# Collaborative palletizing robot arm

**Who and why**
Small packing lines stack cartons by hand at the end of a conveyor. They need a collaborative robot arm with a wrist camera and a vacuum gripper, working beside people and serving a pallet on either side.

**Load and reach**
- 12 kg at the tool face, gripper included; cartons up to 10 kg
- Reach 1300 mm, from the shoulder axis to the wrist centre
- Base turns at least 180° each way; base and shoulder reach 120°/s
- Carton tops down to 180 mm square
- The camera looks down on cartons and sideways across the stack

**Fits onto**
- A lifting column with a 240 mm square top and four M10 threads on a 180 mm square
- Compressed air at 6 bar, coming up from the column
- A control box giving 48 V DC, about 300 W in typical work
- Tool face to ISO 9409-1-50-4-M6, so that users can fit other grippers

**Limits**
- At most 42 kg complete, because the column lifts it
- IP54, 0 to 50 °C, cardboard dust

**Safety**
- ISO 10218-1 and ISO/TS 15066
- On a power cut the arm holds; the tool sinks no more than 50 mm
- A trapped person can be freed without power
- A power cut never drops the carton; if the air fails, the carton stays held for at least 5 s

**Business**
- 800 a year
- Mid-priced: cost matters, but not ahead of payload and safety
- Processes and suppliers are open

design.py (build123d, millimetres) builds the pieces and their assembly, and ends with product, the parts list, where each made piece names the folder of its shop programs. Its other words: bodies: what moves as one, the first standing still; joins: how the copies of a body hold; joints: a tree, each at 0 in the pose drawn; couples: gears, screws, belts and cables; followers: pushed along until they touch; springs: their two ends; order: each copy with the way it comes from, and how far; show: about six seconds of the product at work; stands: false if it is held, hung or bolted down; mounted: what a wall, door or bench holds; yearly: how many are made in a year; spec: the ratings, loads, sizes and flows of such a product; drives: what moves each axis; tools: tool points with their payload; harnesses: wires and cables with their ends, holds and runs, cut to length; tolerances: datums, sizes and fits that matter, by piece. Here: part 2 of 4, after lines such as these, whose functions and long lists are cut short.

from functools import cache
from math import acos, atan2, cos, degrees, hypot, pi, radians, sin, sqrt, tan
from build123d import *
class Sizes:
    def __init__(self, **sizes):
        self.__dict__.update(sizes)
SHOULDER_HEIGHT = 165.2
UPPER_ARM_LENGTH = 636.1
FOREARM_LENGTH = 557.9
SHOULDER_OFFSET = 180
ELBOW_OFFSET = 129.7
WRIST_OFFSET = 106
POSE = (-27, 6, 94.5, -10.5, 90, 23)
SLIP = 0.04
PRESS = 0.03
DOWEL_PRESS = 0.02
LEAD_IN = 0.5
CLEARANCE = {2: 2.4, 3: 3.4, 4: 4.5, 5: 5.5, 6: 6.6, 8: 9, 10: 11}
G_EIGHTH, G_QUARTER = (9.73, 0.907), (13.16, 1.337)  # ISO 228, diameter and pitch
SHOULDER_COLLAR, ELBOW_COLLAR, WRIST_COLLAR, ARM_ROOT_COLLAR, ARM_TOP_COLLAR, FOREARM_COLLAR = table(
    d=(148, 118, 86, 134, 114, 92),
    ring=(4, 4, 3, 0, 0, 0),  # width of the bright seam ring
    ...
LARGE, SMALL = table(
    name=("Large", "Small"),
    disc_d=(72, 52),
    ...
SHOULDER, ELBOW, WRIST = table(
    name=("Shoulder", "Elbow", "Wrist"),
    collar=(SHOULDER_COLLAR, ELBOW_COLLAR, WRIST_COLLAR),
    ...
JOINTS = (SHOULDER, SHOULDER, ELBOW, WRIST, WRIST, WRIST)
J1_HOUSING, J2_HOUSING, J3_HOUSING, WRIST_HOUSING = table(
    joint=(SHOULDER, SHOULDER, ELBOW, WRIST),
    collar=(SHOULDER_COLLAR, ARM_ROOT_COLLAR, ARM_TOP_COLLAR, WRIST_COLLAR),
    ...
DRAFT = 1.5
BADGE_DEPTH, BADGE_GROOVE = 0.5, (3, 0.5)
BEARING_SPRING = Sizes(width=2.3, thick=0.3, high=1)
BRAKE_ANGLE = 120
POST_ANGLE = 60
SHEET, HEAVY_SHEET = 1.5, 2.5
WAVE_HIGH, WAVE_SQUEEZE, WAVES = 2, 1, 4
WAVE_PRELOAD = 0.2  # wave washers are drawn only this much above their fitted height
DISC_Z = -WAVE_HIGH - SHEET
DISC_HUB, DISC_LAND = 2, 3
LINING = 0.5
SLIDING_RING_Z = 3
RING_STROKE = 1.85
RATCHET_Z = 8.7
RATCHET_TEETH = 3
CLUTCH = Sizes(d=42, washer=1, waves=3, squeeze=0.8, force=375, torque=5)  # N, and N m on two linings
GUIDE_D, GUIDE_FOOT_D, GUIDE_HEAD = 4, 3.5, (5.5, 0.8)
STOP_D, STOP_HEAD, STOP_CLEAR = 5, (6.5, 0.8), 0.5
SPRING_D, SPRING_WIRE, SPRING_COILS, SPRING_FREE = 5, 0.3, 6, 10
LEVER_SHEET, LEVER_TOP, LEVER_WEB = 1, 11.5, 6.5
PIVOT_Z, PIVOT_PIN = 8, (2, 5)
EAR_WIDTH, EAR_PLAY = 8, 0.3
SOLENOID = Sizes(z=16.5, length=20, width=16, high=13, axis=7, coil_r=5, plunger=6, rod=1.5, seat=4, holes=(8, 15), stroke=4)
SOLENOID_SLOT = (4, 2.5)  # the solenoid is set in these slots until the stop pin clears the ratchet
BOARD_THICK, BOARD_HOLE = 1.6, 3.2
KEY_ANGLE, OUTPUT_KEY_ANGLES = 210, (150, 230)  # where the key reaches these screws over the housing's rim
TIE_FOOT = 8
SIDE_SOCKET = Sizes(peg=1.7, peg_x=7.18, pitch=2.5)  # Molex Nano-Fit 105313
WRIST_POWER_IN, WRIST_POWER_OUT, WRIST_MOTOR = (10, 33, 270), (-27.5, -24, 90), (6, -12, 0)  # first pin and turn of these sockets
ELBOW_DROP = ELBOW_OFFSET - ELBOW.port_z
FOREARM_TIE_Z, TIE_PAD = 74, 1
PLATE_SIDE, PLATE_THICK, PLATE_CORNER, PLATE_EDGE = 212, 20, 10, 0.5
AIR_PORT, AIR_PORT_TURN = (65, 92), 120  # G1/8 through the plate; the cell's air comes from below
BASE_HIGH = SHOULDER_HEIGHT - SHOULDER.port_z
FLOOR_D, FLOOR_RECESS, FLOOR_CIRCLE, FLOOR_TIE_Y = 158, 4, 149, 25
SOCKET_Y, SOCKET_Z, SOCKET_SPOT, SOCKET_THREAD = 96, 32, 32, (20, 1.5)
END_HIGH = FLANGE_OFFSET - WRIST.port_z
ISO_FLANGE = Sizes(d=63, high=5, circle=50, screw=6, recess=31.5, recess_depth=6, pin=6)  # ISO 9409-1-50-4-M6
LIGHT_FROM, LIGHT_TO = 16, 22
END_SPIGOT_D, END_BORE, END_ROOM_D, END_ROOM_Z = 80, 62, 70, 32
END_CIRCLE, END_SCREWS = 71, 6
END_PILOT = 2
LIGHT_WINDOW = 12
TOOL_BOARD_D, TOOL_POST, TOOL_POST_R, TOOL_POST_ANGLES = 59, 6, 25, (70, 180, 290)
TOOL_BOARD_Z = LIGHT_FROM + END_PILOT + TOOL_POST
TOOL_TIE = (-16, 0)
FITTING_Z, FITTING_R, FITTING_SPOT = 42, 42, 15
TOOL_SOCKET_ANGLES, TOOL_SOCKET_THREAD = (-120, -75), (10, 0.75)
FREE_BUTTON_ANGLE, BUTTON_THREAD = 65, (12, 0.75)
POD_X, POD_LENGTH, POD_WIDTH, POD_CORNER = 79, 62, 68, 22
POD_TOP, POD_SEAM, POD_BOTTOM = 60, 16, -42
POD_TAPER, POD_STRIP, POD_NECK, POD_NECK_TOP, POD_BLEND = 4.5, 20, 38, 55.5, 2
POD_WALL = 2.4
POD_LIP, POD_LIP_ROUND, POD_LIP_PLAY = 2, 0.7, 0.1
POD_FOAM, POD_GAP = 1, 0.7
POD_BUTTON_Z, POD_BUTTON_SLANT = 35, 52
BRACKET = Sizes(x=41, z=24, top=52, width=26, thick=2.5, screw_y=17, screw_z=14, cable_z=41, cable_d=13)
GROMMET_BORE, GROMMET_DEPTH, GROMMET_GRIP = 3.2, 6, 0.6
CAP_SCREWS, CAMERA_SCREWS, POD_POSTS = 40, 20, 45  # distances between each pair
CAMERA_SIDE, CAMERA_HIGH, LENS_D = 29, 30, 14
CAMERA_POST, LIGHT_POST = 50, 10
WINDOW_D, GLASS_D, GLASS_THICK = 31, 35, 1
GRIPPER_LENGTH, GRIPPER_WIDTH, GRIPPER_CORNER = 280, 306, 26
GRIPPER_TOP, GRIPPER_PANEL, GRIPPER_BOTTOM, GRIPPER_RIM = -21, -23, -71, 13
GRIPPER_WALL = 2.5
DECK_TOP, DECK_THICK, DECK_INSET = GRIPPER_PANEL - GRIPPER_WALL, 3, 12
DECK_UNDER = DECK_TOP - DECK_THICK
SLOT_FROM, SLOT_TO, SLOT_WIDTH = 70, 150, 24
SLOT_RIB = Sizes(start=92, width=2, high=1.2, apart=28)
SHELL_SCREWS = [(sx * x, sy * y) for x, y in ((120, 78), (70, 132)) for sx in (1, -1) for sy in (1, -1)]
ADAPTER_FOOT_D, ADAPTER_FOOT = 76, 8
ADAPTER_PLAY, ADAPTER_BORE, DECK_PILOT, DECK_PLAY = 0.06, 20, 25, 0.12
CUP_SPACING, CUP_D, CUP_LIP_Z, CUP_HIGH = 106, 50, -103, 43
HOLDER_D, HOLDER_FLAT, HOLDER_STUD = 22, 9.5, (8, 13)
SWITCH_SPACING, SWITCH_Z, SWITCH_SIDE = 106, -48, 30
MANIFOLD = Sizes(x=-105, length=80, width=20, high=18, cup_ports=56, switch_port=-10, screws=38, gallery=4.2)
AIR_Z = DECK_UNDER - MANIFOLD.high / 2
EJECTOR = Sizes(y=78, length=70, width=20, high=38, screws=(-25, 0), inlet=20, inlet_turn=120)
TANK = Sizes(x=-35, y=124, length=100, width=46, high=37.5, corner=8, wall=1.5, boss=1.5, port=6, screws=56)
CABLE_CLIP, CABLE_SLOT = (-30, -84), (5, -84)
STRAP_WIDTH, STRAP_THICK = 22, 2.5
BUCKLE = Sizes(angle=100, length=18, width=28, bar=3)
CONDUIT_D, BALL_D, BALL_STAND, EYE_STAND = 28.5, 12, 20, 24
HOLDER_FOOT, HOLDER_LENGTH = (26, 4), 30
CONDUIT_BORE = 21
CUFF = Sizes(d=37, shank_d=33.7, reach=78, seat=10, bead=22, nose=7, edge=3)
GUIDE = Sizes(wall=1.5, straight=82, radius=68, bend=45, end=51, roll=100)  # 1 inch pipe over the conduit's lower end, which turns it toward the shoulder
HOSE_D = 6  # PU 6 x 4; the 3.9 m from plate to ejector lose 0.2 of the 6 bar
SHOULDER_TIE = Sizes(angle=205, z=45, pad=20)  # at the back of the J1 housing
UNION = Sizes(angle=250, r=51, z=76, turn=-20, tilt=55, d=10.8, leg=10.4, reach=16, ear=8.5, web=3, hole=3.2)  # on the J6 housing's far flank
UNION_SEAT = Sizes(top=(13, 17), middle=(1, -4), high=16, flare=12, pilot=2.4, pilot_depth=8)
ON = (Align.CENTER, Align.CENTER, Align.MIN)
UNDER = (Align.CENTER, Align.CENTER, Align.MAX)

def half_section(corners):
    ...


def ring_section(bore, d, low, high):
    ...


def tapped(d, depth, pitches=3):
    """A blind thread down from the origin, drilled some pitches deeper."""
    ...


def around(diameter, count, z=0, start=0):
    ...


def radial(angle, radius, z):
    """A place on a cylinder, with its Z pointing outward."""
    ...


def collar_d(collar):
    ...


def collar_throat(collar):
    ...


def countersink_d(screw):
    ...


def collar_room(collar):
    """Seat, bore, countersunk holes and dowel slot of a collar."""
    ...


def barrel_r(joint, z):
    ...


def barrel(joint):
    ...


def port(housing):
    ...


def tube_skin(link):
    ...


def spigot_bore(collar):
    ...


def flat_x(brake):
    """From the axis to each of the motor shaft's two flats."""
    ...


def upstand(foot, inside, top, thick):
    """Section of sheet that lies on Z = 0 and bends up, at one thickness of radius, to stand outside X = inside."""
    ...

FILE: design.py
def make_preload_plate(brake):
    ear, tab, root = brake.lever_half + EAR_PLAY, brake.solenoid_x + SOLENOID.axis, brake.plate_d / 2 - 3
    with BuildPart() as plate:
        with BuildSketch():
            Circle(brake.plate_d / 2)
            with Locations((brake.pivot_x, 0)):
                Rectangle(EAR_WIDTH, 2 * (ear - HEAVY_SHEET))
            with PolarLocations(brake.post_r / 2, 3, POST_ANGLE):
                SlotCenterToCenter(brake.post_r, 7)
            with PolarLocations(0, 3, POST_ANGLE):
                Polygon((root, -brake.lug_root / 2), (brake.post_r, -3.5), (brake.post_r, 3.5), (root, brake.lug_root / 2), align=None)
            with PolarLocations(brake.post_r, 3, POST_ANGLE):
                Circle(CLEARANCE[3] / 2, mode=Mode.SUBTRACT)
            Circle(brake.plate_bore / 2, mode=Mode.SUBTRACT)
        extrude(amount=HEAVY_SHEET)
        extrude(Plane.XZ * upstand(brake.plate_d / 2 - 2, tab, SOLENOID.z + SOLENOID.length, HEAVY_SHEET), amount=SOLENOID.width / 2, both=True)
        for side in (90, -90):
            extrude(Pos(brake.pivot_x, 0) * Rot(0, 0, side) * (Plane.XZ * upstand(ear - 2 * HEAVY_SHEET, ear, PIVOT_Z + 3.2, HEAVY_SHEET)), amount=EAR_WIDTH / 2, both=True)
        with Locations(Pos(brake.pivot_x, 0, PIVOT_Z) * Rot(90, 0, 0)):
            Hole((PIVOT_PIN[0] - DOWEL_PRESS) / 2)
        with BuildSketch(*map(Plane, solenoid_screws(brake))):
            SlotOverall(*SOLENOID_SLOT)
        extrude(amount=-HEAVY_SHEET, mode=Mode.SUBTRACT)
    return plate.part


def solenoid_screws(brake):
    return [radial(0, brake.solenoid_x + SOLENOID.axis + HEAVY_SHEET, SOLENOID.z + z) for z in SOLENOID.holes]


def brake_lining(brake):
    """Bore, diameter and thickness."""
    return brake.disc_d - 2 * DISC_LAND, brake.disc_d, LINING


def brake_disc_section(brake):
    hub = brake.disc_d - 2 * DISC_LAND - 1
    return [(brake.ring_bore, -DISC_HUB, 0.3), (hub, -DISC_HUB, 0.3), (hub, 0), (brake.disc_d, 0, 0.3), (brake.disc_d, SHEET), (brake.ring_bore, SHEET)]


def make_brake_disc(brake):
    with BuildPart() as disc:
        revolve(half_section(brake_disc_section(brake)))
        with PolarLocations(brake.pin_r, 4, 45):
            Hole(GUIDE_FOOT_D / 2)
    return disc.part


def make_sliding_ring(brake):
    with BuildPart() as ring:
        with BuildSketch():
            Circle(brake.ring_d / 2)
            Circle(brake.ring_bore / 2, mode=Mode.SUBTRACT)
            with PolarLocations(brake.pin_r, 4, 45):
                Circle(GUIDE_D / 2 + 0.15, mode=Mode.SUBTRACT)
            with Locations((-brake.pin_r, 0)):
                Circle(STOP_D / 2, mode=Mode.SUBTRACT)
        extrude(amount=HEAVY_SHEET)
    return ring.part


def seat_opening(brake, keyed):
    with BuildSketch() as opening:
        Circle(brake.ratchet_seat / 2 + 0.1)
        if keyed:
            Rectangle(2 * (flat_x(brake) + 0.1), 2 * brake.ratchet_seat, mode=Mode.INTERSECT)
    return opening.sketch


def make_ratchet(brake):
    root, tip = brake.pin_r - STOP_D / 2 - STOP_CLEAR, brake.pin_r + 1.5
    with BuildPart() as ratchet:
        with BuildSketch():
            Circle(root)
            with PolarLocations(0, RATCHET_TEETH, BRAKE_ANGLE - KEY_ANGLE):
                Polygon((root - 2, -4), (tip - 2, -2), (tip, -2), (tip, 2), (tip - 2, 2), (root - 2, 4), align=None)
            add(seat_opening(brake, not brake.clutch), mode=Mode.SUBTRACT)
        extrude(amount=SHEET)
    return ratchet.part


def make_clutch_washer():
    with BuildPart() as washer:
        with BuildSketch():
            Circle(CLUTCH.d / 2)
            add(seat_opening(LARGE, True), mode=Mode.SUBTRACT)
        extrude(amount=CLUTCH.washer)
    return washer.part


CLUTCH_LINING = (LARGE.ratchet_seat + 0.4, CLUTCH.d, LINING)
CLUTCH_SPRING = (*CLUTCH_LINING[:2], CLUTCH.washer, WAVE_HIGH)


def lever_web_x(brake):
    return brake.solenoid_x + 2 - LEVER_WEB / 2


def lever_arm(brake):
    """One arm seen from the side: the eye at the pivot, and the nose that bears on the sliding ring."""
    ring_top, top, end = SLIDING_RING_Z + HEAVY_SHEET, LEVER_TOP - 2 * LEVER_SHEET, lever_web_x(brake) + LEVER_WEB / 2
    with BuildSketch() as arm:
        with Locations((0, ring_top + 2)):
            Circle(2)
        Polygon((brake.pivot_x, ring_top + 1), (end, ring_top + 1), (end, top), (end - LEVER_WEB, top), (end - LEVER_WEB, top - 0.5), (end - LEVER_WEB - 2, top - 0.5), (0, top + 1), (brake.pivot_x, top), align=None)
        with Locations((brake.pivot_x, PIVOT_Z)):
            Circle(2.6)
            Circle(PIVOT_PIN[0] / 2 + 0.1, mode=Mode.SUBTRACT)
    return arm.sketch


def make_brake_lever(brake):
    inside = brake.lever_half - LEVER_SHEET
    with BuildPart() as lever:
        for side in (90, -90):
            half = Pos(lever_web_x(brake), 0, LEVER_TOP) * Rot(180, 0, side) * (Plane.XZ * upstand(0, inside, 3 * LEVER_SHEET, LEVER_SHEET))
            extrude(half, amount=LEVER_WEB / 2, both=True)
        for side in (1, -1):
            extrude(Plane.XZ.offset(side * (inside + LEVER_SHEET / 2)) * lever_arm(brake), amount=LEVER_SHEET / 2, both=True)
    return lever.part


def guide_pin_section():
    head_d, head = GUIDE_HEAD
    neck = SLIDING_RING_Z + HEAVY_SHEET + RING_STROKE - DISC_Z
    return [(0, -DISC_HUB), (GUIDE_FOOT_D + PRESS, -DISC_HUB, 0.2), (GUIDE_FOOT_D + PRESS, SHEET), (GUIDE_D, SHEET), (GUIDE_D, neck), (head_d, neck), (head_d, neck + head, 0.2), (0, neck + head)]


def make_guide_pin():
    with BuildPart() as pin:
        revolve(half_section(guide_pin_section()))
    return pin.part


def stop_pin_section():
    (head_d, head), tip = STOP_HEAD, RATCHET_Z - STOP_CLEAR - SLIDING_RING_Z
    return [(0, -tip), (STOP_D + PRESS, -tip, 0.2), (STOP_D + PRESS, 0), (head_d, 0), (head_d, head, 0.2), (0, head)]


def make_stop_pin():
    with BuildPart() as pin:
        revolve(half_section(stop_pin_section()))
    return pin.part


def make_brake_spring():
    with BuildPart() as spring:
        revolve(ring_section(SPRING_D - 2 * SPRING_WIRE, SPRING_D, 0, SLIDING_RING_Z + WAVE_HIGH))
    return spring.part


def friction_washer(joint):
    """Bore, diameter, thickness and fitted height."""
    return joint.brake.wave_bore, joint.brake.disc_d - 0.4, joint.wave_thick, WAVE_HIGH


def bearing_washer(joint):
    d = joint.bearing_d - 0.4
    return d - 2 * BEARING_SPRING.width, d, BEARING_SPRING.thick, BEARING_SPRING.high


def make_wave_washer(bore, outside, thick, high, waves=WAVES):
    wave = (high + WAVE_PRELOAD - thick) / 2
    turns = [radians(15 * k) for k in range(24)]
    edges = [Edge.make_spline([(d / 2 * cos(a), d / 2 * sin(a), wave + wave * cos(waves * a)) for a in turns], periodic=True) for d in (bore, outside)]
    with BuildPart() as washer:
        extrude(Face.make_surface_from_curves(*edges), amount=thick, dir=(0, 0, 1))
    return washer.part


def make_clutch_spring():
    """Keyed like the washers that it lies between."""
    with BuildPart() as spring:
        add(make_wave_washer(2 * flat_x(LARGE), *CLUTCH_SPRING[1:], CLUTCH.waves))
        extrude(seat_opening(LARGE, True), amount=2 * WAVE_HIGH, both=True, mode=Mode.SUBTRACT)
    return spring.part


def make_circlip(brake):
    radius = brake.groove_d / 2
    with BuildPart() as clip:
        with BuildSketch():
            with Locations((0, -0.6)):
                Circle(radius + 2.5)
            with Locations((-4, radius + 1.5), (4, radius + 1.5)):
                Circle(2.3)
                Circle(1, mode=Mode.SUBTRACT)
            Circle(radius, mode=Mode.SUBTRACT)
            Rectangle(4, 2 * radius, align=(Align.CENTER, Align.MIN), mode=Mode.SUBTRACT)
        extrude(amount=brake.clip_thick)
    return clip.part


def plunger_cone(play):
    """Two corners of the 90 degree cone on which the plunger closes."""
    return [(d + play, SOLENOID.seat + (d + play - SOLENOID.rod) / 2) for d in (SOLENOID.rod, SOLENOID.plunger)]


def make_solenoid_frame():
    """Frame and coil; the plunger runs along Z, and the frame's base looks toward +X."""
    with BuildPart() as frame:
        with Locations((SOLENOID.axis, 0, 0)):
            Box(SOLENOID.high, SOLENOID.width, SOLENOID.length, align=(Align.MAX, Align.CENTER, Align.MIN))
        with Locations((SOLENOID.axis - 1.6, 0, 1)):
            Box(SOLENOID.high, SOLENOID.width, SOLENOID.length - 2, align=(Align.MAX, Align.CENTER, Align.MIN), mode=Mode.SUBTRACT)
        Cylinder(SOLENOID.coil_r, SOLENOID.length, align=ON)
        revolve(half_section([(0, 0), (SOLENOID.rod + 0.2, 0), *plunger_cone(0.2), (SOLENOID.plunger + 0.2, SOLENOID.length), (0, SOLENOID.length)]), mode=Mode.SUBTRACT)
        with Locations(*[radial(0, SOLENOID.axis, z) for z in SOLENOID.holes]):
            Hole(1, 2)
    return frame.part


def make_solenoid_plunger():
    """Its tail stands out of the frame, for a finger to release the brake when there is no power."""
    tip, tail = LEVER_TOP - SOLENOID.z, SOLENOID.length + 1
    with BuildPart() as plunger:
        revolve(half_section([(0, tip), (3, tip, 0.5), (3, tip + 1), (SOLENOID.rod, tip + 1), *plunger_cone(0), (SOLENOID.plunger, tail, 0.5), (0, tail)]))
    return plunger.part


# ---------------------------------------------------------------- boards


def make_encoder_board(brake):
    """With a flat at the cable way and a notch for the solenoid."""
    with BuildPart() as board:
        with BuildSketch():
            Circle(brake.board_d / 2)
            Circle(brake.tube_d / 2 + 1, mode=Mode.SUBTRACT)
            with Locations((brake.board_flat, 0)):
                Rectangle(brake.board_d, brake.board_d, align=(Align.MIN, Align.CENTER), mode=Mode.SUBTRACT)
            with PolarLocations(brake.solenoid_x + SOLENOID.axis - SOLENOID.high - 1, 1, BRAKE_ANGLE):
                RectangleRounded(30, SOLENOID.width + 2, 1.5, align=(Align.MIN, Align.CENTER), mode=Mode.SUBTRACT)
            with PolarLocations(brake.post_r, 3, POST_ANGLE):
                Circle(BOARD_HOLE / 2, mode=Mode.SUBTRACT)
        extrude(amount=BOARD_THICK)
    return board.part


def make_drive_board(brake):
    with BuildPart() as board:
        add(make_encoder_board(brake))
        with Locations(*[(x, 0) for x in brake.tie_x]):
            Hole(BOARD_HOLE / 2)
        for (x, y, turn), pins in ((WRIST_POWER_IN, 2), (WRIST_POWER_OUT, 2), (WRIST_MOTOR, 3)) if brake is SMALL else ():
            with Locations(Pos(x, y) * Rot(0, 0, turn)), Locations((SIDE_SOCKET.peg_x, 0), (SIDE_SOCKET.peg_x, (1 - pins) * SIDE_SOCKET.pitch)):
                Hole(SIDE_SOCKET.peg / 2)
    return board.part


def make_tie_mount(high, screwed=True):
    """The bundle lies on top along X, and the tie goes through the window; the screw comes from below."""
    with BuildPart() as mount:
        Box(TIE_FOOT, TIE_FOOT, 1.5, align=ON)
        Box(6, 3, high, align=ON)
        if screwed:
            Cylinder(3.2, 5, align=ON)
            Hole(1.5, 5)
        with Locations((0, 0, high - 1.2)):
            Box(3.4, 3, 1.8, align=UNDER, mode=Mode.SUBTRACT)
    return mount.part


FOREARM_MOUTH_R = spigot_bore(FOREARM_COLLAR) / 2


def make_forearm_tie_mount():
    """Its foam pad takes the curve of the forearm's mouth."""
    with BuildPart() as mount:
        Box(TIE_FOOT, TIE_FOOT, 2 * TIE_PAD, align=UNDER)
        with Locations((0, 0, FOREARM_MOUTH_R - TIE_PAD)):
            Cylinder(FOREARM_MOUTH_R, TIE_FOOT, rotation=(0, -90, 0), mode=Mode.INTERSECT)
        add(make_tie_mount(LARGE.tie_high, False))
    return mount.part


TOOL_POSTS = [Rot(0, 0, angle) * Pos(TOOL_POST_R, 0) for angle in TOOL_POST_ANGLES]


def make_tool_board():
    with BuildPart() as board:
        with BuildSketch():
            Circle(TOOL_BOARD_D / 2)
            with Locations(*TOOL_POSTS, Pos(*TOOL_TIE)):
                Circle(BOARD_HOLE / 2, mode=Mode.SUBTRACT)
        extrude(amount=BOARD_THICK)
    return board.part


def make_light_board():
    with BuildPart() as board:
        with BuildSketch():
            SlotOverall(POD_POSTS + 8, 46, rotation=90)
            Circle(LENS_D / 2 + 1, mode=Mode.SUBTRACT)
            with GridLocations(0, POD_POSTS, 1, 2):
                Circle(BOARD_HOLE / 2, mode=Mode.SUBTRACT)
        extrude(amount=BOARD_THICK)
    return board.part


# ---------------------------------------------------------------- end module and camera pod

BRACKET_SCREWS = [Pos(BRACKET.x, sy * BRACKET.screw_y / 2, BRACKET.cable_z + sz * BRACKET.screw_z / 2) * Rot(0, 90, 0) for sy in (-1, 1) for sz in (-1, 1)]
ISO_SCREWS = around(ISO_FLANGE.circle, 4, start=45)
ISO_PIN = Pos(ISO_FLANGE.circle / 2, 0)


def end_body_section():
    collar = WRIST_COLLAR
    top, seat = END_HIGH + collar.high, END_HIGH + collar.seat
    return [
        (END_BORE, LIGHT_FROM, LEAD_IN), (END_SPIGOT_D, LIGHT_FROM, 0.3), (END_SPIGOT_D, LIGHT_TO), (collar.d, LIGHT_TO), (collar.d, END_HIGH), (collar_d(collar), END_HIGH),
        (collar_d(collar), top, 0.3), (collar.bore, top, LEAD_IN), (collar.bore, seat), (collar_throat(collar), seat), (collar_throat(collar), END_HIGH - 2),
        (END_ROOM_D, END_HIGH - 2), (END_ROOM_D, END_ROOM_Z), (END_BORE, END_ROOM_Z),
    ]


def make_end_body():
    with BuildPart() as body:
        revolve(half_section(end_body_section()))
        with Locations((0, 0, END_HIGH)):
            add(collar_room(WRIST_COLLAR), mode=Mode.SUBTRACT)
        with Locations(*around(END_CIRCLE, END_SCREWS, LIGHT_FROM)):
            add(tapped(4, 9), rotation=(180, 0, 0), mode=Mode.SUBTRACT)
        with Locations(*around(END_CIRCLE, END_SCREWS, LIGHT_FROM, 180 / END_SCREWS)):
            Box(14, LIGHT_WINDOW, LIGHT_TO - LIGHT_FROM - 0.5, align=ON, mode=Mode.SUBTRACT)  # the lamps shine through here
        for angle, (thread, _) in (*((a, TOOL_SOCKET_THREAD) for a in TOOL_SOCKET_ANGLES), (FREE_BUTTON_ANGLE, BUTTON_THREAD)):
            with Locations(radial(angle, FITTING_R, FITTING_Z)):
                Cylinder(FITTING_SPOT / 2, 3, align=ON, mode=Mode.SUBTRACT)
                Hole(thread / 2, 10)
        with Locations((BRACKET.x, 0, BRACKET.z - 1)):
            Box(5, 40, BRACKET.top - BRACKET.z + 2, align=(Align.MIN, Align.CENTER, Align.MIN), mode=Mode.SUBTRACT)
        with Locations(*BRACKET_SCREWS):
            Hole(1.5, 9)
        with Locations(radial(0, BRACKET.x, BRACKET.cable_z)):
            Hole(BRACKET.cable_d / 2, 9)
    return body.part


def make_light_ring():
    with BuildPart() as ring:
        revolve(half_section([(END_SPIGOT_D + 0.4, LIGHT_FROM), (WRIST_COLLAR.d, LIGHT_FROM), (WRIST_COLLAR.d - 0.2, LIGHT_TO - 0.2), (END_SPIGOT_D + 0.2, LIGHT_TO - 0.2)]))
    return ring.part


def tool_flange_section():
    iso, top = ISO_FLANGE, LIGHT_FROM + END_PILOT
    return [
        (0, iso.recess_depth), (iso.recess, iso.recess_depth), (iso.recess, 0, LEAD_IN), (iso.d, 0, LEAD_IN), (iso.d, iso.high), (WRIST_COLLAR.d, iso.high, 1.5),
        (WRIST_COLLAR.d, LIGHT_FROM), (END_BORE - SLIP, LIGHT_FROM), (END_BORE - SLIP, top, 0.3), (0, top),
    ]


def make_tool_flange():
    with BuildPart() as flange:
        revolve(half_section(tool_flange_section()))
        with Locations(*ISO_SCREWS):
            add(tapped(ISO_FLANGE.screw, 12.5), rotation=(180, 0, 0), mode=Mode.SUBTRACT)
        with Locations(ISO_PIN):
            Hole(ISO_FLANGE.pin / 2, 8)
        with Locations(*around(END_CIRCLE, END_SCREWS, ISO_FLANGE.high)):
            Cylinder(3.75, 4.5, align=ON, mode=Mode.SUBTRACT)
            Hole(CLEARANCE[4] / 2)
        with Locations((0, 0, LIGHT_FROM + END_PILOT)), Locations(*TOOL_POSTS):
            add(tapped(3, 7), mode=Mode.SUBTRACT)
    return flange.part


def make_camera_bracket():
    thick = BRACKET.thick
    with BuildPart() as bracket:
        with BuildSketch(Plane.XY.offset(BRACKET.z)):
            with Locations((POD_X, 0)):
                RectangleRounded(POD_LENGTH - 7, POD_WIDTH - 7, POD_CORNER - 3.5)
        extrude(amount=thick)
        leg = upstand(0, POD_X - BRACKET.x - thick, BRACKET.top - BRACKET.z, thick)
        extrude(Pos(POD_X, 0, BRACKET.z) * Rot(0, 0, 180) * (Plane.XZ * leg), amount=BRACKET.width / 2, both=True)
        fillet(bracket.edges().filter_by(Axis.X).group_by(Axis.Z)[-1], 3)
        with Locations(*BRACKET_SCREWS):
            Hole(CLEARANCE[3] / 2, thick)
        with Locations(radial(0, BRACKET.x, BRACKET.cable_z)):
            Hole(BRACKET.cable_d / 2, thick)
        with Locations((POD_X, 0, BRACKET.z)):
            Hole(6, thick)
            with GridLocations(CAP_SCREWS, 0, 2, 1):
                Hole(CLEARANCE[3] / 2, thick)
            for spacing in (CAMERA_SCREWS, POD_POSTS):
                with GridLocations(0, spacing, 1, 2):
                    Hole(CLEARANCE[3] / 2, thick)
    return bracket.part


GROMMET = radial(0, BRACKET.x + BRACKET.thick, BRACKET.cable_z)


def make_pod_grommet():
    plug, head = BRACKET.cable_d + GROMMET_GRIP, BRACKET.cable_d + 2
    with BuildPart() as grommet:
        revolve(half_section([(GROMMET_BORE, -GROMMET_DEPTH, 1), (plug, -GROMMET_DEPTH, 0.8), (plug, 0), (head, 0), (head, 1), (GROMMET_BORE, 1, 1)]))
    return grommet.part


@cache
def pod_dome(inset):
    with BuildPart() as dome:
        with BuildSketch(Plane.XY.offset(POD_SEAM)):
            with Locations((POD_X, 0)):
                Rectangle(POD_LENGTH - 2 * inset, POD_WIDTH - 2 * inset)
        extrude(amount=POD_TOP - POD_SEAM - inset, taper=DRAFT)
        fillet(dome.edges().filter_by_position(Axis.Z, POD_SEAM + 1, POD_TOP + 1), POD_CORNER - inset)
    return dome.part


@cache
def pod_neck(inset):
    with BuildPart() as neck:
        with BuildSketch(Plane.YZ.offset(30)) as section:
            with Locations((0, POD_SEAM)):
                Trapezoid(POD_NECK - 2 * inset, POD_NECK_TOP - POD_SEAM - inset, 90 - DRAFT, align=(Align.CENTER, Align.MIN))
            fillet(section.vertices().group_by(Axis.Y)[-1], 8 - inset)
        extrude(amount=POD_X - POD_STRIP / 2 - 31)
    return neck.part


def pod_buttons():
    """Three buttons along the sunk strip: on the flank, on the shoulder and on top."""
    centre_z = POD_TOP - POD_CORNER
    centre_y = POD_WIDTH / 2 - (centre_z - POD_SEAM) * tan(radians(DRAFT)) - POD_CORNER / cos(radians(DRAFT))
    arc = Pos(POD_X, -centre_y, centre_z)
    return [
        arc * Rot(90 - DRAFT, 0, 0) * Pos(0, POD_BUTTON_Z - centre_z, POD_CORNER - BADGE_DEPTH),
        arc * Rot(90 - POD_BUTTON_SLANT, 0, 0) * Pos(0, 0, POD_CORNER - BADGE_DEPTH),
        Pos(POD_X, 0, POD_TOP - BADGE_DEPTH),
    ]


@cache
def pod_cap_form():
    with BuildPart() as form:
        add(pod_dome(0))
        with BuildSketch(Plane.XZ):
            with Locations((POD_X, POD_TOP)):
                SlotOverall(2 * (POD_TOP - POD_SEAM - 4), POD_STRIP, rotation=90)
        extrude(amount=POD_WIDTH, both=True, mode=Mode.SUBTRACT)
        add(pod_dome(BADGE_DEPTH))
        add(pod_neck(0))
        fillet(form.edges(Select.NEW).filter_by_position(Axis.Z, POD_SEAM + 1, POD_TOP), POD_BLEND)
    return form.part


def pod_saddle():
    """The room that the end module takes out of the pod's neck."""
    return ring_section(0, WRIST_COLLAR.d + 2 * POD_GAP, POD_SEAM - POD_WALL, POD_TOP)


@cache
def pod_lip(play):
    """The sleeve's lip before it is hollowed, or with play its rebate in the cap."""
    inset = POD_WALL / 2 + POD_LIP_PLAY - play
    with BuildPart() as lip:
        with BuildSketch(Plane.XY.offset(POD_SEAM)):
            with Locations((POD_X, 0)):
                RectangleRounded(POD_LENGTH - 2 * inset, POD_WIDTH - 2 * inset, POD_CORNER - inset)
        extrude(amount=POD_LIP + play)
        fillet(lip.edges().group_by(Axis.Z)[-1], POD_LIP_ROUND + play)
    return lip.part


def make_pod_foam():
    """A strip all round the neck's mouth, squeezed on the end module."""
    with BuildPart() as foam:
        add(pod_neck(0))
        add(pod_neck(POD_WALL), mode=Mode.SUBTRACT)
        with Locations((WRIST_COLLAR.d / 2, 0, POD_SEAM)):
            Box(POD_NECK, POD_NECK, POD_WALL, align=UNDER)
        revolve(ring_section(WRIST_COLLAR.d, WRIST_COLLAR.d + 2 * POD_FOAM, 0, POD_TOP), mode=Mode.INTERSECT)
    return foam.part


def pod_cap_moulding():
    deck = BRACKET.z + BRACKET.thick
    with BuildPart() as bosses:
        with Locations((POD_X, 0, deck)), GridLocations(CAP_SCREWS, 0, 2, 1):
            Cone(2.7, 3.1, POD_TOP - deck, align=ON)
        add(pod_dome(POD_WALL / 2), mode=Mode.INTERSECT)
    with BuildPart(mode=Mode.PRIVATE) as cap:
        add(pod_cap_form())
        add(pod_dome(POD_WALL), mode=Mode.SUBTRACT)
        add(pod_neck(POD_WALL), mode=Mode.SUBTRACT)
        add(pod_lip(POD_LIP_PLAY), mode=Mode.SUBTRACT)
        revolve(pod_saddle(), mode=Mode.SUBTRACT)
        add(bosses.part)
        with Locations((POD_X, 0, deck)), GridLocations(CAP_SCREWS, 0, 2, 1):
            Hole(1.15, 10)
    return cap.part


def make_pod_cap():
    with BuildPart() as cap:
        add(pod_cap_moulding())
        with Locations(*pod_buttons()):
            Hole(BUTTON_THREAD[0] / 2, 5)
    return cap.part


@cache
def pod_sleeve_form(inset):
    with BuildPart() as form:
        with BuildSketch(Plane.XY.offset(POD_SEAM)):
            with Locations((POD_X, 0)):
                RectangleRounded(POD_LENGTH - 2 * inset, POD_WIDTH - 2 * inset, POD_CORNER - inset)
        extrude(amount=POD_BOTTOM + inset - POD_SEAM, taper=POD_TAPER)
        fillet(form.edges().group_by(Axis.Z)[0], 3 - inset)
    return form.part


LIGHT_BOARD_Z = BRACKET.z - CAMERA_POST
POD_POST_END = LIGHT_BOARD_Z - BOARD_THICK - LIGHT_POST


def make_pod_sleeve():
    floor = POD_BOTTOM + POD_WALL
    with BuildPart() as sleeve:
        with Locations(((WRIST_COLLAR.d / 2 + POD_X - POD_LENGTH / 2) / 2, 0, POD_SEAM)):
            Box(POD_NECK / 2, POD_NECK, POD_WALL, align=UNDER)  # floor of the cap's neck
        revolve(pod_saddle(), mode=Mode.SUBTRACT)
        add(pod_sleeve_form(0))
        add(pod_lip(0))
        add(pod_sleeve_form(POD_WALL), mode=Mode.SUBTRACT)
        extrude(pod_sleeve_form(POD_WALL).faces().sort_by(Axis.Z)[-1], amount=POD_LIP, dir=(0, 0, 1), mode=Mode.SUBTRACT)
        with Locations((POD_X, 0, floor)):
            Hole(WINDOW_D / 2)
            with GridLocations(0, POD_POSTS, 1, 2):
                Cone(3.9, 3.7, POD_POST_END - floor, align=ON)
                Hole(CLEARANCE[3] / 2)
                Cone(3.2, 3.1, POD_WALL, align=UNDER, mode=Mode.SUBTRACT)
    return sleeve.part


def make_camera():
    with BuildPart() as camera:
        with BuildSketch():
            RectangleRounded(CAMERA_SIDE, CAMERA_SIDE, 2)
        extrude(amount=-CAMERA_HIGH)
        Cylinder(LENS_D / 2 + 3, CAMERA_HIGH + 10, align=UNDER)
        Cylinder(LENS_D / 2, CAMERA_POST + LIGHT_POST, align=UNDER)
        with GridLocations(0, CAMERA_SCREWS, 1, 2):
            Hole(1.5, 5)
        Box(4.5, 9, 3, align=ON)  # socket
    return camera.part


def make_camera_window():
    with BuildPart() as glass:
        Cylinder(GLASS_D / 2, GLASS_THICK, align=ON)
    return glass.part


def make_button():
    with BuildPart() as button:
        revolve(half_section([(0, -9), (9, -9), (9, -7), (BUTTON_THREAD[0], -7), (BUTTON_THREAD[0], 0), (14, 0), (14, 1.5, 0.7), (9.6, 1.5), (9.6, 0.8), (9, 0.8), (9, 1.8, 0.3), (0, 1.8)]))
    return button.part


def make_tool_socket():
    """M8 socket, IEC 61076-2-104."""
    with BuildPart() as socket:
        with BuildSketch():
            RegularPolygon(6, 6, major_radius=False)
        extrude(amount=3)
        Cylinder(TOOL_SOCKET_THREAD[0] / 2, 8, align=UNDER)
        with Locations((0, 0, 3)):
            Hole(4, 6.5)
    return socket.part


def make_socket_cap():
    with BuildPart() as cap:
        with BuildSketch():
            RegularPolygon(5.5, 6, major_radius=False)
        extrude(amount=3)
        chamfer(cap.edges().group_by(Axis.Z)[-1], 0.5)
        Cylinder(4, 5, align=UNDER)
        with Locations((0, 0, 3)):
            Box(14, 1.2, 2.4, mode=Mode.SUBTRACT)
    return cap.part


TOOL_PLUG_LENGTH = 30


def make_tool_plug():
    with BuildPart() as plug:
        revolve(half_section([(0, -5.5), (8, -5.5), (8, 0), (10.5, 0, 0.4), (10.5, 8, 0.4), (9, 8), (9, 20), (6.5, TOOL_PLUG_LENGTH), (0, TOOL_PLUG_LENGTH)]))
    return plug.part


def make_base_socket():
    """M23 hybrid socket for power and data."""
    with BuildPart() as socket:
        with BuildSketch():
            RegularPolygon(13.5, 6, major_radius=False)
        extrude(amount=5)
        Cylinder(SOCKET_THREAD[0] / 2, 10, align=UNDER)
        revolve(half_section([(0, 5), (23, 5), (23, 24, 1), (19, 24), (19, 12), (0, 12)]))
        with Locations((0, 0, 12)), PolarLocations(6.5, 12):
            Cylinder(0.8, 8, align=ON)
    return socket.part


# ---------------------------------------------------------------- gripper

CUPS = [(sx * CUP_SPACING / 2, sy * CUP_SPACING / 2) for sx in (1, -1) for sy in (1, -1)]
HOLDER_TURNS = (90, -90, 0, 0)
INLET = (EJECTOR.inlet, EJECTOR.y)
EJECTOR_SCREWS = [(x, EJECTOR.y) for x in EJECTOR.screws]
MANIFOLD_SCREWS = [(-5.5, side * MANIFOLD.screws / 2) for side in (1, -1)]
TANKS = [(TANK.x, side * TANK.y) for side in (1, -1)]
TANK_SCREWS = [(side * TANK.screws / 2, 0) for side in (1, -1)]
# Hoses and wires cross the diagonals only inside the slots' inner ends or beyond their outer ends.
DECK_TIES = [Pos(30, -58) * Rot(0, 0, 90), Pos(36, 0) * Rot(0, 0, 90), *(Pos(x, side * y) * Rot(0, 0, side * turn) for x, y, turn in ((22, 30, 0), (80, 40, 30)) for side in (1, -1))]


def gripper_openings(slot_width):
    """Diagonal slots for the cups, the camera's window, and the ways in for air and cable."""
    with BuildSketch() as openings:
        with PolarLocations((SLOT_FROM + SLOT_TO) / 2, 4, 45):
            SlotCenterToCenter(SLOT_TO - SLOT_FROM, slot_width)
        with Locations((POD_X, 0)):
            RectangleRounded(POD_LENGTH, POD_WIDTH, POD_CORNER)
        with Locations(Pos(INLET) * Rot(0, 0, EJECTOR.inlet_turn) * Pos(8, 0)):
            RectangleRounded(34, 18, 4)  # the inlet's elbow passes, already tight in the ejector
        with Locations(CABLE_SLOT):
            SlotOverall(36, 10)
    return openings.sketch


@cache
def gripper_form(inset):
    rim = GRIPPER_RIM - inset
    with BuildPart() as form:
        with BuildSketch(Plane.XY.offset(GRIPPER_BOTTOM)):
            RectangleRounded(GRIPPER_LENGTH - 2 * inset, GRIPPER_WIDTH - 2 * inset, GRIPPER_CORNER - inset)
        extrude(amount=GRIPPER_TOP - GRIPPER_BOTTOM - inset, taper=DRAFT)
        fillet(form.edges().group_by(Axis.Z)[-1], 5 - inset)
        with BuildSketch(Plane.XY.offset(GRIPPER_PANEL - inset)):
            RectangleRounded(GRIPPER_LENGTH - 2 * rim, GRIPPER_WIDTH - 2 * rim, GRIPPER_CORNER - rim)
        extrude(amount=GRIPPER_TOP - GRIPPER_PANEL + 0.5, taper=-20, mode=Mode.SUBTRACT)
    return form.part


SWITCHES = [Pos(GRIPPER_LENGTH / 2 - (SWITCH_Z - GRIPPER_BOTTOM) * tan(radians(DRAFT)), side * SWITCH_SPACING / 2, SWITCH_Z) * Rot(0, 90 - DRAFT, 0) for side in (1, -1)]
SWITCH_BODY, SWITCH_WINDOW, SWITCH_DEPTH = 27, 27.4, 30


def make_gripper_shell():
    with BuildPart() as shell:
        add(gripper_form(0))
        add(gripper_form(GRIPPER_WALL), mode=Mode.SUBTRACT)
        extrude(Plane.XY.offset(DECK_TOP) * gripper_openings(SLOT_WIDTH), amount=GRIPPER_WALL, mode=Mode.SUBTRACT)
        with BuildSketch(Plane.XY.offset(GRIPPER_PANEL)):
            with PolarLocations((SLOT_RIB.start + SLOT_TO) / 2, 4, 45), GridLocations(0, SLOT_RIB.apart, 1, 2):
                SlotCenterToCenter(SLOT_TO - SLOT_RIB.start, SLOT_RIB.width)
        extrude(amount=SLOT_RIB.high, taper=10)
        with Locations((0, 0, DECK_TOP)), Locations(*SHELL_SCREWS, CABLE_CLIP):
            Hole(CLEARANCE[4] / 2 + 0.25, 3)
        with Locations((0, 0, DECK_TOP)):
            Hole(ADAPTER_FOOT_D / 2 + 1, 3)
        with Locations(*[switch.position for switch in SWITCHES]):
            Box(4 * GRIPPER_WALL, SWITCH_WINDOW, SWITCH_WINDOW, mode=Mode.SUBTRACT)
    return shell.part


DECK_SUNK_SCREWS = [*EJECTOR_SCREWS, *((MANIFOLD.x + x, y) for x, y in MANIFOLD_SCREWS), *((x + screw, y) for x, y in TANKS for screw, _ in TANK_SCREWS)]
DECK_WINDOWS = ((TANK.x, 115, 38, 36), (33, 121, 58, 24), (-70, 0, 40, 60), (103, 58, 30, 22))  # lightening, on both sides: middle and size

def deck_outline():
    with BuildSketch() as outline:
        RectangleRounded(GRIPPER_LENGTH - 2 * DECK_INSET, GRIPPER_WIDTH - 2 * DECK_INSET, GRIPPER_CORNER - DECK_INSET)
        add(gripper_openings(CLEARANCE[HOLDER_STUD[0]]), mode=Mode.SUBTRACT)
        with Locations(*ISO_SCREWS):
            Circle(CLEARANCE[ISO_FLANGE.screw] / 2, mode=Mode.SUBTRACT)
        for x, y, length, width in DECK_WINDOWS:
            with Locations(*{(x, y), (x, -y)}):
                RectangleRounded(length, width, 8, mode=Mode.SUBTRACT)
    return outline.sketch


def make_gripper_deck():
    with BuildPart() as deck:
        extrude(deck_outline(), amount=DECK_THICK)
        with Locations((0, 0, DECK_THICK)):
            Hole(DECK_PILOT / 2)
            with Locations(ISO_PIN):
                Hole(ISO_FLANGE.pin / 2)
            with Locations(*SHELL_SCREWS, CABLE_CLIP):
                Hole(2)
            with Locations(*DECK_SUNK_SCREWS):
                CounterSinkHole(CLEARANCE[4] / 2, countersink_d(4) / 2, counter_sink_angle=90)
    return deck.part


def gripper_adapter_section():
    pilot, stub, foot = ISO_FLANGE.recess - ADAPTER_PLAY, DECK_PILOT - DECK_PLAY, DECK_TOP + ADAPTER_FOOT
    return [
        (ADAPTER_BORE, DECK_TOP - 4), (stub, DECK_TOP - 4, LEAD_IN), (stub, DECK_TOP), (ADAPTER_FOOT_D, DECK_TOP), (ADAPTER_FOOT_D, foot, 1), (ISO_FLANGE.d, foot),
        (ISO_FLANGE.d, 0, LEAD_IN), (pilot, 0), (pilot, 4, LEAD_IN), (ADAPTER_BORE, 4),
    ]


def make_gripper_adapter():
    with BuildPart() as adapter:
        revolve(half_section(gripper_adapter_section()))
        with Locations(*ISO_SCREWS):
            Hole(CLEARANCE[ISO_FLANGE.screw] / 2)
        with Locations(ISO_PIN):
            Hole((ISO_FLANGE.pin - DOWEL_PRESS) / 2)
    return adapter.part


HOLDER_HIGH = DECK_UNDER - CUP_LIP_Z - CUP_HIGH
HOLDER_PORT = radial(0, HOLDER_FLAT, AIR_Z - DECK_UNDER)


def cup_holder_section():
    stud, length = HOLDER_STUD
    return [(0, -HOLDER_HIGH), (HOLDER_D, -HOLDER_HIGH, LEAD_IN), (HOLDER_D, 0, LEAD_IN), (stud, 0), (stud, length, 1), (0, length)]


def make_cup_holder():
    with BuildPart() as holder:
        revolve(half_section(cup_holder_section()))
        with Locations((0, 0, -HOLDER_HIGH)):
            Hole(G_QUARTER[0] / 2, 12)
            Hole(11.8 / 2, 15)
            Hole(3, 26)
        with Locations(HOLDER_PORT):
            Cylinder(7, 3, align=ON, mode=Mode.SUBTRACT)
            Hole(2.5, HOLDER_FLAT - 1)
    return holder.part


MANIFOLD_CUP_PORTS = [
    *(Pos(0, side * MANIFOLD.length / 2) * Rot(-90 * side, 0, 0) for side in (1, -1)),
    *(Pos(MANIFOLD.width / 2, side * MANIFOLD.cup_ports / 2) * Rot(0, 90, 0) for side in (1, -1)),
]
MANIFOLD_SWITCH_PORT = Pos(MANIFOLD.width / 2, MANIFOLD.switch_port) * Rot(0, 90, 0)
MANIFOLD_INLET = Pos(0, 0, -MANIFOLD.high / 2) * Rot(180, 0, 0)


def make_manifold():
    with BuildPart() as block:
        Box(MANIFOLD.width, MANIFOLD.length, MANIFOLD.high)
        Cylinder(MANIFOLD.gallery / 2, MANIFOLD.length, rotation=(90, 0, 0), mode=Mode.SUBTRACT)
        with Locations(*MANIFOLD_CUP_PORTS, MANIFOLD_SWITCH_PORT):
            Hole(2.5, 6)
            Hole(MANIFOLD.gallery / 2, MANIFOLD.width / 2 + 3)
        with Locations(MANIFOLD_INLET):
            Hole(G_EIGHTH[0] / 2, 8)
            Hole(8.8 / 2, 11)
        with Locations((0, 0, MANIFOLD.high / 2)), Locations(*MANIFOLD_SCREWS):
            add(tapped(4, 9), mode=Mode.SUBTRACT)
    return block.part


EJECTOR_OUTLET, EJECTOR_GAUGE_PORT, EJECTOR_SOCKET = (Pos(x, 0) * radial(-90, EJECTOR.width / 2, z) for x, z in ((-25, -31), (-5, -21), (25, -16)))
OUTLET_HIGH = 6


def make_ejector():
    """Air comes in on top. Non-return valve, port for the supply's gauge and socket look toward -Y, the silencer toward -X; suction and blow-off valve stand at +Y."""
    with BuildPart() as ejector:
        Box(EJECTOR.length, EJECTOR.width, EJECTOR.high, align=UNDER)
        fillet(ejector.edges().filter_by(Axis.Z), 2)
        with Locations(EJECTOR_OUTLET):
            Cylinder(6.5, OUTLET_HIGH, align=ON)
        with Locations(EJECTOR_GAUGE_PORT):
            Hole(2.5, 6)
        with Locations(radial(180, EJECTOR.length / 2, -EJECTOR.high + 10)):
            Cylinder(7.5, 12, align=ON)
        with Locations((0, EJECTOR.width / 2, -9)), GridLocations(30, 0, 2, 1):
            Box(26, 10, 12, align=(Align.CENTER, Align.MIN, Align.CENTER))
        with Locations((EJECTOR.inlet, 0)):
            Hole(G_EIGHTH[0] / 2, 8)
        with Locations(*[(x, 0) for x in EJECTOR.screws]):
            Hole(2, 9)
    return ejector.part


TANK_INLET, TANK_OUTLET = (radial(angle, TANK.length / 2, AIR_Z - DECK_UNDER) for angle in (180, 0))


def make_vacuum_tank():
    """It hangs under Z = 0 on two bosses with inserts, and has a push-in port at each end."""
    with BuildPart() as tank:
        for inset, mode in ((0, Mode.ADD), (TANK.wall, Mode.SUBTRACT)):
            with BuildSketch(Plane.XY.offset(-TANK.boss - inset)):
                RectangleRounded(TANK.length - 2 * inset, TANK.width - 2 * inset, TANK.corner - inset)
            extrude(amount=2 * inset - TANK.high, mode=mode)
        with Locations(*TANK_SCREWS):
            Cylinder(5, 11, align=UNDER)
            Hole(2, 9)
        with Locations(TANK_INLET, TANK_OUTLET):
            Cylinder(5.5, 2 * TANK.port)
            Hole(3, TANK.port)
    return tank.part


def make_pressure_switch():
    with BuildPart() as switch:
        with BuildSketch():
            RectangleRounded(SWITCH_SIDE, SWITCH_SIDE, 2)
        extrude(amount=3)
        Box(SWITCH_BODY, SWITCH_BODY, SWITCH_DEPTH - 6, align=UNDER)
        Cylinder(4.5, SWITCH_DEPTH, align=UNDER)
        with BuildSketch(Plane.YZ):  # barbs that catch behind the wall
            with Locations((0, -GRIPPER_WALL - 0.1)):
                Trapezoid(SWITCH_BODY + 1.4, 6, 80, align=(Align.CENTER, Align.MIN), rotation=180)
        extrude(amount=5, both=True)
        with Locations((-3, 0, 3)):
            Box(14, 22, 1, mode=Mode.SUBTRACT)  # display
        with Locations((9, 0, 3)), GridLocations(0, 8, 1, 3):
            Cylinder(2.2, 0.6, align=ON)
    return switch.part


FITTING_HIGH, CUP_VALVE_HIGH = 17, 22


def make_push_in_fitting(tube, high=FITTING_HIGH):
    with BuildPart() as fitting:
        with BuildSketch():
            RegularPolygon(tube / 2 + 2.5, 6, major_radius=False)
        extrude(amount=high - 13)
        revolve(half_section([(0, -4), (5, -4), (5, 0), (tube + 4.8, 0), (tube + 4.8, high - 2), (tube + 3, high - 2), (tube + 3, high), (0, high)]))
        with Locations((0, 0, high)):
            CounterBoreHole(1.25, tube / 2, 14)
    return fitting.part


def make_cup_valve():
    return make_push_in_fitting(6, CUP_VALVE_HIGH)


AIR_ELBOW = Sizes(reach=21, axis=14, body=12.8, collar=2.5, flats=13, hexagon=5, stud=6, insert=17, bore=4.2)  # as sold for G1/8 and 6 mm tube
MOUTH = radial(0, AIR_ELBOW.reach, AIR_ELBOW.axis)


def make_push_in_elbow():
    with BuildPart() as elbow:
        with BuildSketch():
            RegularPolygon(AIR_ELBOW.flats / 2, 6, major_radius=False)
        extrude(amount=AIR_ELBOW.hexagon)
        Cylinder(G_EIGHTH[0] / 2, AIR_ELBOW.stud, align=UNDER)
        Cylinder(AIR_ELBOW.body / 2 - 0.4, AIR_ELBOW.axis, align=ON)
        with Locations(MOUTH):
            Cylinder(HOSE_D / 2 + 2, AIR_ELBOW.collar, align=UNDER)
            with Locations((0, 0, -AIR_ELBOW.collar)):
                Cylinder(AIR_ELBOW.body / 2, AIR_ELBOW.reach - AIR_ELBOW.collar + AIR_ELBOW.body / 2, align=UNDER)
            Hole(HOSE_D / 2, AIR_ELBOW.insert)
            Hole(AIR_ELBOW.bore / 2, AIR_ELBOW.reach)
        Hole(AIR_ELBOW.bore / 2 + 0.3, AIR_ELBOW.axis + 3)
    return elbow.part


def make_cup_fitting():
    with BuildPart() as fitting:
        with BuildSketch():
            RegularPolygon(8.5, 6, major_radius=False)
        extrude(amount=-6)
        Cylinder(G_QUARTER[0] / 2, 9.5, align=ON)
        Cylinder(5.5, 14, align=UNDER)
        Hole(3)
    return fitting.part


def make_suction_cup():
    outside = [(17, -6), (17, -14), (CUP_D - 4, -21), (CUP_D - 4, -23), (30, -31), (CUP_D, 0.8 - CUP_HIGH), (CUP_D, -CUP_HIGH)]
    inside = [(CUP_D - 2, -CUP_HIGH), (25, -31), (CUP_D - 9, -22), (11, -15.5), (11, -6)]
    with BuildPart() as cup:
        revolve(half_section(outside + inside))
    return cup.part


CLIP_EYE = (0, 8, 3.6)


def make_cable_clip():
    with BuildPart() as clip:
        with Locations((0, 1.5)):
            Box(10, 13, 1.2, align=ON)
        Hole(CLEARANCE[4] / 2)
        with Locations(Pos(CLIP_EYE) * Rot(0, 90, 0)):
            Cylinder(3.5, 10)
            Hole(2.4)
    return clip.part


# ---------------------------------------------------------------- dress pack


def tube_r(link, z):
    skin = Edge.make_spline([(r, 0, height) for r, height in tube_skin(link)])
    return skin.find_intersection_points(Axis((0, 0, z), (1, 0, 0)))[0].X


def holder_place(link, z):
    """The holder stands on the tube's skin, with X outward."""
    low, high = (tube_r(link, z + side * HOLDER_LENGTH / 2) for side in (-1, 1))
    return Pos((low + high) / 2, 0, z) * Rot(0, degrees(atan2(high - low, HOLDER_LENGTH)), 0)


def strap_outline(radius, grow):
    """Round the tube and over the holder's foot."""
    x, y = radius + HOLDER_FOOT[1] + 0.06 + grow, HOLDER_FOOT[0] / 2 + grow / 2
    leave = atan2(y, x) + acos((radius + grow) / hypot(x, y))
    touch = ((radius + grow) * cos(leave), (radius + grow) * sin(leave))
    with BuildSketch() as outline:
        with BuildLine():
            Polyline((touch[0], -touch[1]), (x, -y), (x, y), touch)
            ThreePointArc(touch, (-radius - grow, 0), (touch[0], -touch[1]))
        make_face()
    return outline.sketch


def make_strap(link, z):
    with BuildPart() as strap:
        for grow, mode in ((STRAP_THICK, Mode.ADD), (0, Mode.SUBTRACT)):
            loft([Pos(0, 0, edge) * strap_outline(tube_r(link, edge), grow) for edge in (z - STRAP_WIDTH / 2, z + STRAP_WIDTH / 2)], mode=mode)
        with BuildSketch(Plane(Rot(0, 0, BUCKLE.angle) * holder_place(link, z) * radial(0, STRAP_THICK / 2, 0))):
            RectangleRounded(BUCKLE.width, BUCKLE.length, BUCKLE.bar)
            with GridLocations(0, (BUCKLE.length - BUCKLE.bar) / 2, 1, 2):
                Rectangle(STRAP_WIDTH + 1, (BUCKLE.length - 3 * BUCKLE.bar) / 2, mode=Mode.SUBTRACT)
        extrude(amount=STRAP_THICK / 2 + BUCKLE.bar)
    return strap.part


def make_conduit_holder():
    width, foot = HOLDER_FOOT
    with BuildPart() as holder:
        Box(9, width, HOLDER_LENGTH, align=(Align.MIN, Align.CENTER, Align.CENTER))
        Cylinder(3, BALL_STAND, align=ON, rotation=(0, 90, 0))
        with Locations((BALL_STAND, 0, 0)):
            Sphere(BALL_D / 2)
        with Locations((foot, 0, 0)):
            Box(STRAP_THICK + 0.5, 2 * width, STRAP_WIDTH + 1, align=(Align.MIN, Align.CENTER, Align.CENTER), mode=Mode.SUBTRACT)
    return holder.part


def make_conduit_eye():
    """The holder's head, which swivels on its ball. Its lid closes on the conduit, and on a cuff or guide in either end of its bore."""
    with BuildPart() as eye:
        with Locations(radial(0, -2, 0)):
            Cylinder(BALL_D / 2 + 2.5, 11, align=ON)
        with BuildSketch():
            with Locations((EYE_STAND, 0)):
                Circle(CUFF.shank_d / 2 + 2.5)
                SlotOverall(CONDUIT_D + 19, 8, rotation=90)  # hinge and catch of the lid
                Circle(CONDUIT_D / 2, mode=Mode.SUBTRACT)
        extrude(amount=HOLDER_LENGTH / 2, both=True)
        Sphere(BALL_D / 2, mode=Mode.SUBTRACT)
        with Locations(*[(EYE_STAND, 0, side * HOLDER_LENGTH / 2) for side in (1, -1)]):
            Hole(CUFF.shank_d / 2, CUFF.seat)
    return eye.part


CUFF_FROM = HOLDER_LENGTH / 2 - CUFF.seat


def make_conduit_cuff():
    """Its shank is clamped in the last eye. The conduit ends at Z = 0, and the nose keeps the hose off the cut edge."""
    tail = CUFF_FROM - CUFF.reach
    with BuildPart() as cuff:
        revolve(half_section([
            (CONDUIT_D, tail), (CUFF.shank_d, tail), (CUFF.shank_d, -CUFF.bead), (CUFF.d, -CUFF.bead, 1), (CUFF.d, CUFF.nose, CUFF.edge),
            (CONDUIT_BORE, CUFF.nose, 1), (CONDUIT_D, CUFF.nose - CUFF.edge),
        ]))
    return cuff.part


def guide_bend(share):
    return Pos(GUIDE.radius, 0, GUIDE.straight) * Rot(0, share * GUIDE.bend, 0) * Pos(-GUIDE.radius, 0)


GUIDE_MOUTH = guide_bend(1) * Pos(0, 0, GUIDE.end)


def make_conduit_guide():
    """It is clamped in the first eye, and the conduit lines it up to its mouth."""
    with BuildSketch() as section:
        Circle(CUFF.shank_d / 2)
        Circle(CUFF.shank_d / 2 - GUIDE.wall, mode=Mode.SUBTRACT)
    with BuildPart() as guide:
        extrude(guide_bend(0) * section.sketch, amount=CUFF_FROM - GUIDE.straight)
        revolve(guide_bend(0) * section.sketch, Axis((GUIDE.radius, 0, GUIDE.straight), (0, 1, 0)), GUIDE.bend)
        extrude(guide_bend(1) * section.sketch, amount=GUIDE.end)
    return guide.part


SHOULDER_TIE_PLACE = radial(SHOULDER_TIE.angle, barrel_r(SHOULDER, SHOULDER_TIE.z) + 2 * TIE_PAD, SHOULDER_TIE.z) * Rot(0, 0, 180)


def make_shoulder_tie_mount():
    """Its foam pad takes the curve of the J1 housing."""
    with BuildPart() as mount:
        with BuildSketch():
            RectangleRounded(SHOULDER_TIE.pad, SHOULDER_TIE.pad, 2)
        extrude(amount=-4 * TIE_PAD)
        add(SHOULDER_TIE_PLACE.inverse() * barrel(SHOULDER), mode=Mode.SUBTRACT)
        add(make_tie_mount(SMALL.tie_high, False))
    return mount.part


UNION_PLACE = Rot(0, 0, UNION.angle) * Pos(UNION.r, 0, UNION.z) * Rot(0, 0, UNION.turn) * Rot(0, UNION.tilt, 0)
UNION_MOUTHS = [radial(angle, UNION.reach, 0) for angle in (0, 90)]
UNION_EAR = Pos(UNION.ear, UNION.ear, -UNION.d / 2)


def make_hose_union():
    """Its legs lie along X and Y, with the ear for its screw between them."""
    with BuildPart() as union:
        with Locations(UNION_EAR):
            Cylinder(UNION.ear - 3, UNION.web, align=ON)
            Hole(UNION.hole / 2)
        Sphere(UNION.d / 2, rotation=(0, 0, 225))
        with Locations(*UNION_MOUTHS):
            Cylinder(UNION.leg / 2, UNION.reach, align=UNDER)
            Hole(HOSE_D / 2, UNION.reach - 4)
            Hole(2, UNION.reach + 1)
    return union.part


def make_union_seat():
    """A wedge under the union's ear. Bonded to the barrel, it aims one hose over the camera pod and the other past the J4 housing."""
    with BuildPart() as seat:
        with BuildSketch():
            with Locations(UNION_SEAT.middle):
                RectangleRounded(*UNION_SEAT.top, 3)
        extrude(amount=UNION_SEAT.high, dir=(0, 0, -1), taper=-UNION_SEAT.flare)
        add((UNION_PLACE * UNION_EAR).inverse() * barrel(WRIST), mode=Mode.SUBTRACT)
        Hole(UNION_SEAT.pilot / 2, UNION_SEAT.pilot_depth)
    return seat.part


# ---------------------------------------------------------------- fasteners

CAP_HEADS = {3: (5.5, 2.5), 4: (7, 3), 5: (8.5, 4), 6: (10, 5), 10: (16, 8)}  # ISO 4762: head and key
LOW_HEAD_KEYS = {2: 1.3, 2.9: 2, 3: 2, 4: 2.5}


def make_screw(d, length, head, key):
    """A shank down from the origin under the head's corners, with a hexagon socket."""
    top = head[-1][1]
    with BuildPart() as screw:
        revolve(half_section([(0, -length), (d, -length, 0.1 * d), *head, (0, top)]))
        with BuildSketch(Plane.XY.offset(top)):
            RegularPolygon(key / 2, 6, major_radius=False)
        extrude(amount=-0.6 * key, mode=Mode.SUBTRACT)
    return screw.part


@cache
def make_cap_screw(d, length):
    head, key = CAP_HEADS[d]
    return make_screw(d, length, [(d, 0), (head, 0), (head, d, 0.1 * d)], key)


@cache
def make_countersunk_screw(d, length):
    return make_screw(d, length, [(d, -0.62 * d), (2.24 * d, 0)], LOW_HEAD_KEYS[d])


def make_collar_screw(collar):
    return make_countersunk_screw(collar.screw, collar.screw_length)


@cache
def make_button_screw(d, length):
    return make_screw(d, length, [(d, 0), (1.9 * d, 0), (1.9 * d, 0.1 * d), (1.5 * d, 0.38 * d), (0.9 * d, 0.55 * d)], LOW_HEAD_KEYS[d])


@cache
def make_pan_screw(d, length):
    return make_screw(d, length, [(d, 0), (1.95 * d, 0), (1.95 * d, 0.8 * d, 0.35 * d)], LOW_HEAD_KEYS[d])


def make_set_screw(d, length):
    return make_screw(d, length, [(d, 0)], 0.45 * d)


@cache
def make_dowel(d, length):
    with BuildPart() as pin:
        Cylinder(d / 2, length, align=ON)
        chamfer(pin.edges().filter_by(GeomType.CIRCLE), 0.1 * d)
    return pin.part


@cache
def make_standoff(length, stud=6):
    """M3, 5.5 across flats; without a stud it is tapped at both ends."""
    with BuildPart() as standoff:
        with BuildSketch():
            RegularPolygon(2.75, 6, major_radius=False, rotation=30)
        extrude(amount=length)
        if stud:
            Cylinder(1.5, stud, align=UNDER)
        else:
            Hole(1.5, 5)
        with Locations((0, 0, length)):
            Hole(1.5, 5)
    return standoff.part


def make_nut():
    """ISO 4032 M8."""
    with BuildPart() as nut:
        with BuildSketch():
            RegularPolygon(6.5, 6, major_radius=False)
            Circle(4, mode=Mode.SUBTRACT)
        extrude(amount=6.8)
    return nut.part


# ---------------------------------------------------------------- the arm in its pose

AT_BASE = Pos(0, 0, PLATE_THICK)
AT_SHOULDER = AT_BASE * Pos(0, 0, SHOULDER_HEIGHT) * Rot(0, 0, POSE[0])
AT_UPPER_ARM = AT_SHOULDER * Pos(0, -SHOULDER_OFFSET, 0) * Rot(0, POSE[1], 0)
AT_FOREARM = AT_UPPER_ARM * Pos(0, ELBOW_OFFSET, UPPER_ARM_LENGTH) * Rot(0, POSE[2], 0)
AT_WRIST_1 = AT_FOREARM * Pos(0, -WRIST_OFFSET, FOREARM_LENGTH) * Rot(0, POSE[3], 0)
AT_WRIST_2 = AT_WRIST_1 * Pos(0, 0, WRIST_OFFSET) * Rot(0, 0, POSE[4])
AT_JOINT = [
    AT_SHOULDER * Plane((0, 0, -SHOULDER.port_z), (0, -1, 0), (0, 0, 1)).location,
    AT_UPPER_ARM * Plane((0, SHOULDER.port_z, 0), (0, 0, 1), (0, -1, 0)).location,
    AT_UPPER_ARM * Plane((0, ELBOW.port_z, UPPER_ARM_LENGTH), (0, 0, -1), (0, -1, 0)).location,
    AT_FOREARM * Plane((0, -WRIST.port_z, FOREARM_LENGTH), (0, 0, -1), (0, 1, 0)).location,
    AT_WRIST_1 * Plane((0, 0, WRIST.port_z), (0, 1, 0), (0, 0, -1)).location,
    AT_WRIST_2 * Plane((0, -WRIST.port_z, 0), (0, 0, -1), (0, 1, 0)).location,
]
AT_ELBOW = AT_FOREARM * Plane((0, -ELBOW_DROP, 0), (0, 0, 1), (0, -1, 0)).location
AT_TOOL = AT_JOINT[5] * Pos(0, 0, -END_HIGH) * Rot(0, 0, 180 - POSE[5])
HOUSINGS = (J1_HOUSING, J2_HOUSING, J3_HOUSING, WRIST_HOUSING, WRIST_HOUSING, WRIST_HOUSING)
AT_PORT = [place * port(housing) for place, housing in zip(AT_JOINT, HOUSINGS)]
AT_OUTPUT = [AT_BASE * Pos(0, 0, BASE_HIGH), AT_PORT[0], AT_ELBOW, AT_PORT[4], AT_PORT[5], AT_TOOL * Pos(0, 0, END_HIGH)]
AT_SHELF = [place * Pos(0, 0, joint.shelf_z) for place, joint in zip(AT_JOINT, JOINTS)]
AT_BRAKE = [place * Rot(0, 0, BRAKE_ANGLE) for place in AT_SHELF]
AT_FLOOR_TIE = AT_BASE * Pos(0, FLOOR_TIE_Y, FLOOR_RECESS) * Rot(0, 0, 90)
AT_FOREARM_TIE = AT_FOREARM * Plane((0, FOREARM_MOUTH_R - TIE_PAD, FOREARM_TIE_Z), (0, 0, 1), (0, -1, 0)).location
AT_TOOL_TIE = AT_TOOL * Pos(*TOOL_TIE, TOOL_BOARD_Z + BOARD_THICK)
AT_DECK_TIE = [AT_TOOL * Pos(0, 0, DECK_UNDER) * place * Rot(180, 0, 0) for place in DECK_TIES]
AT_POD = AT_TOOL * Pos(POD_X, 0)
AT_MANIFOLD = AT_TOOL * Pos(MANIFOLD.x, 0, AIR_Z)
AT_EJECTOR = AT_TOOL * Pos(0, EJECTOR.y, DECK_UNDER)
AT_INLET = AT_TOOL * Pos(*INLET, DECK_UNDER) * Rot(0, 0, EJECTOR.inlet_turn)
AT_AIR_PORT = AT_BASE * Pos(AIR_PORT) * Rot(0, 0, AIR_PORT_TURN)
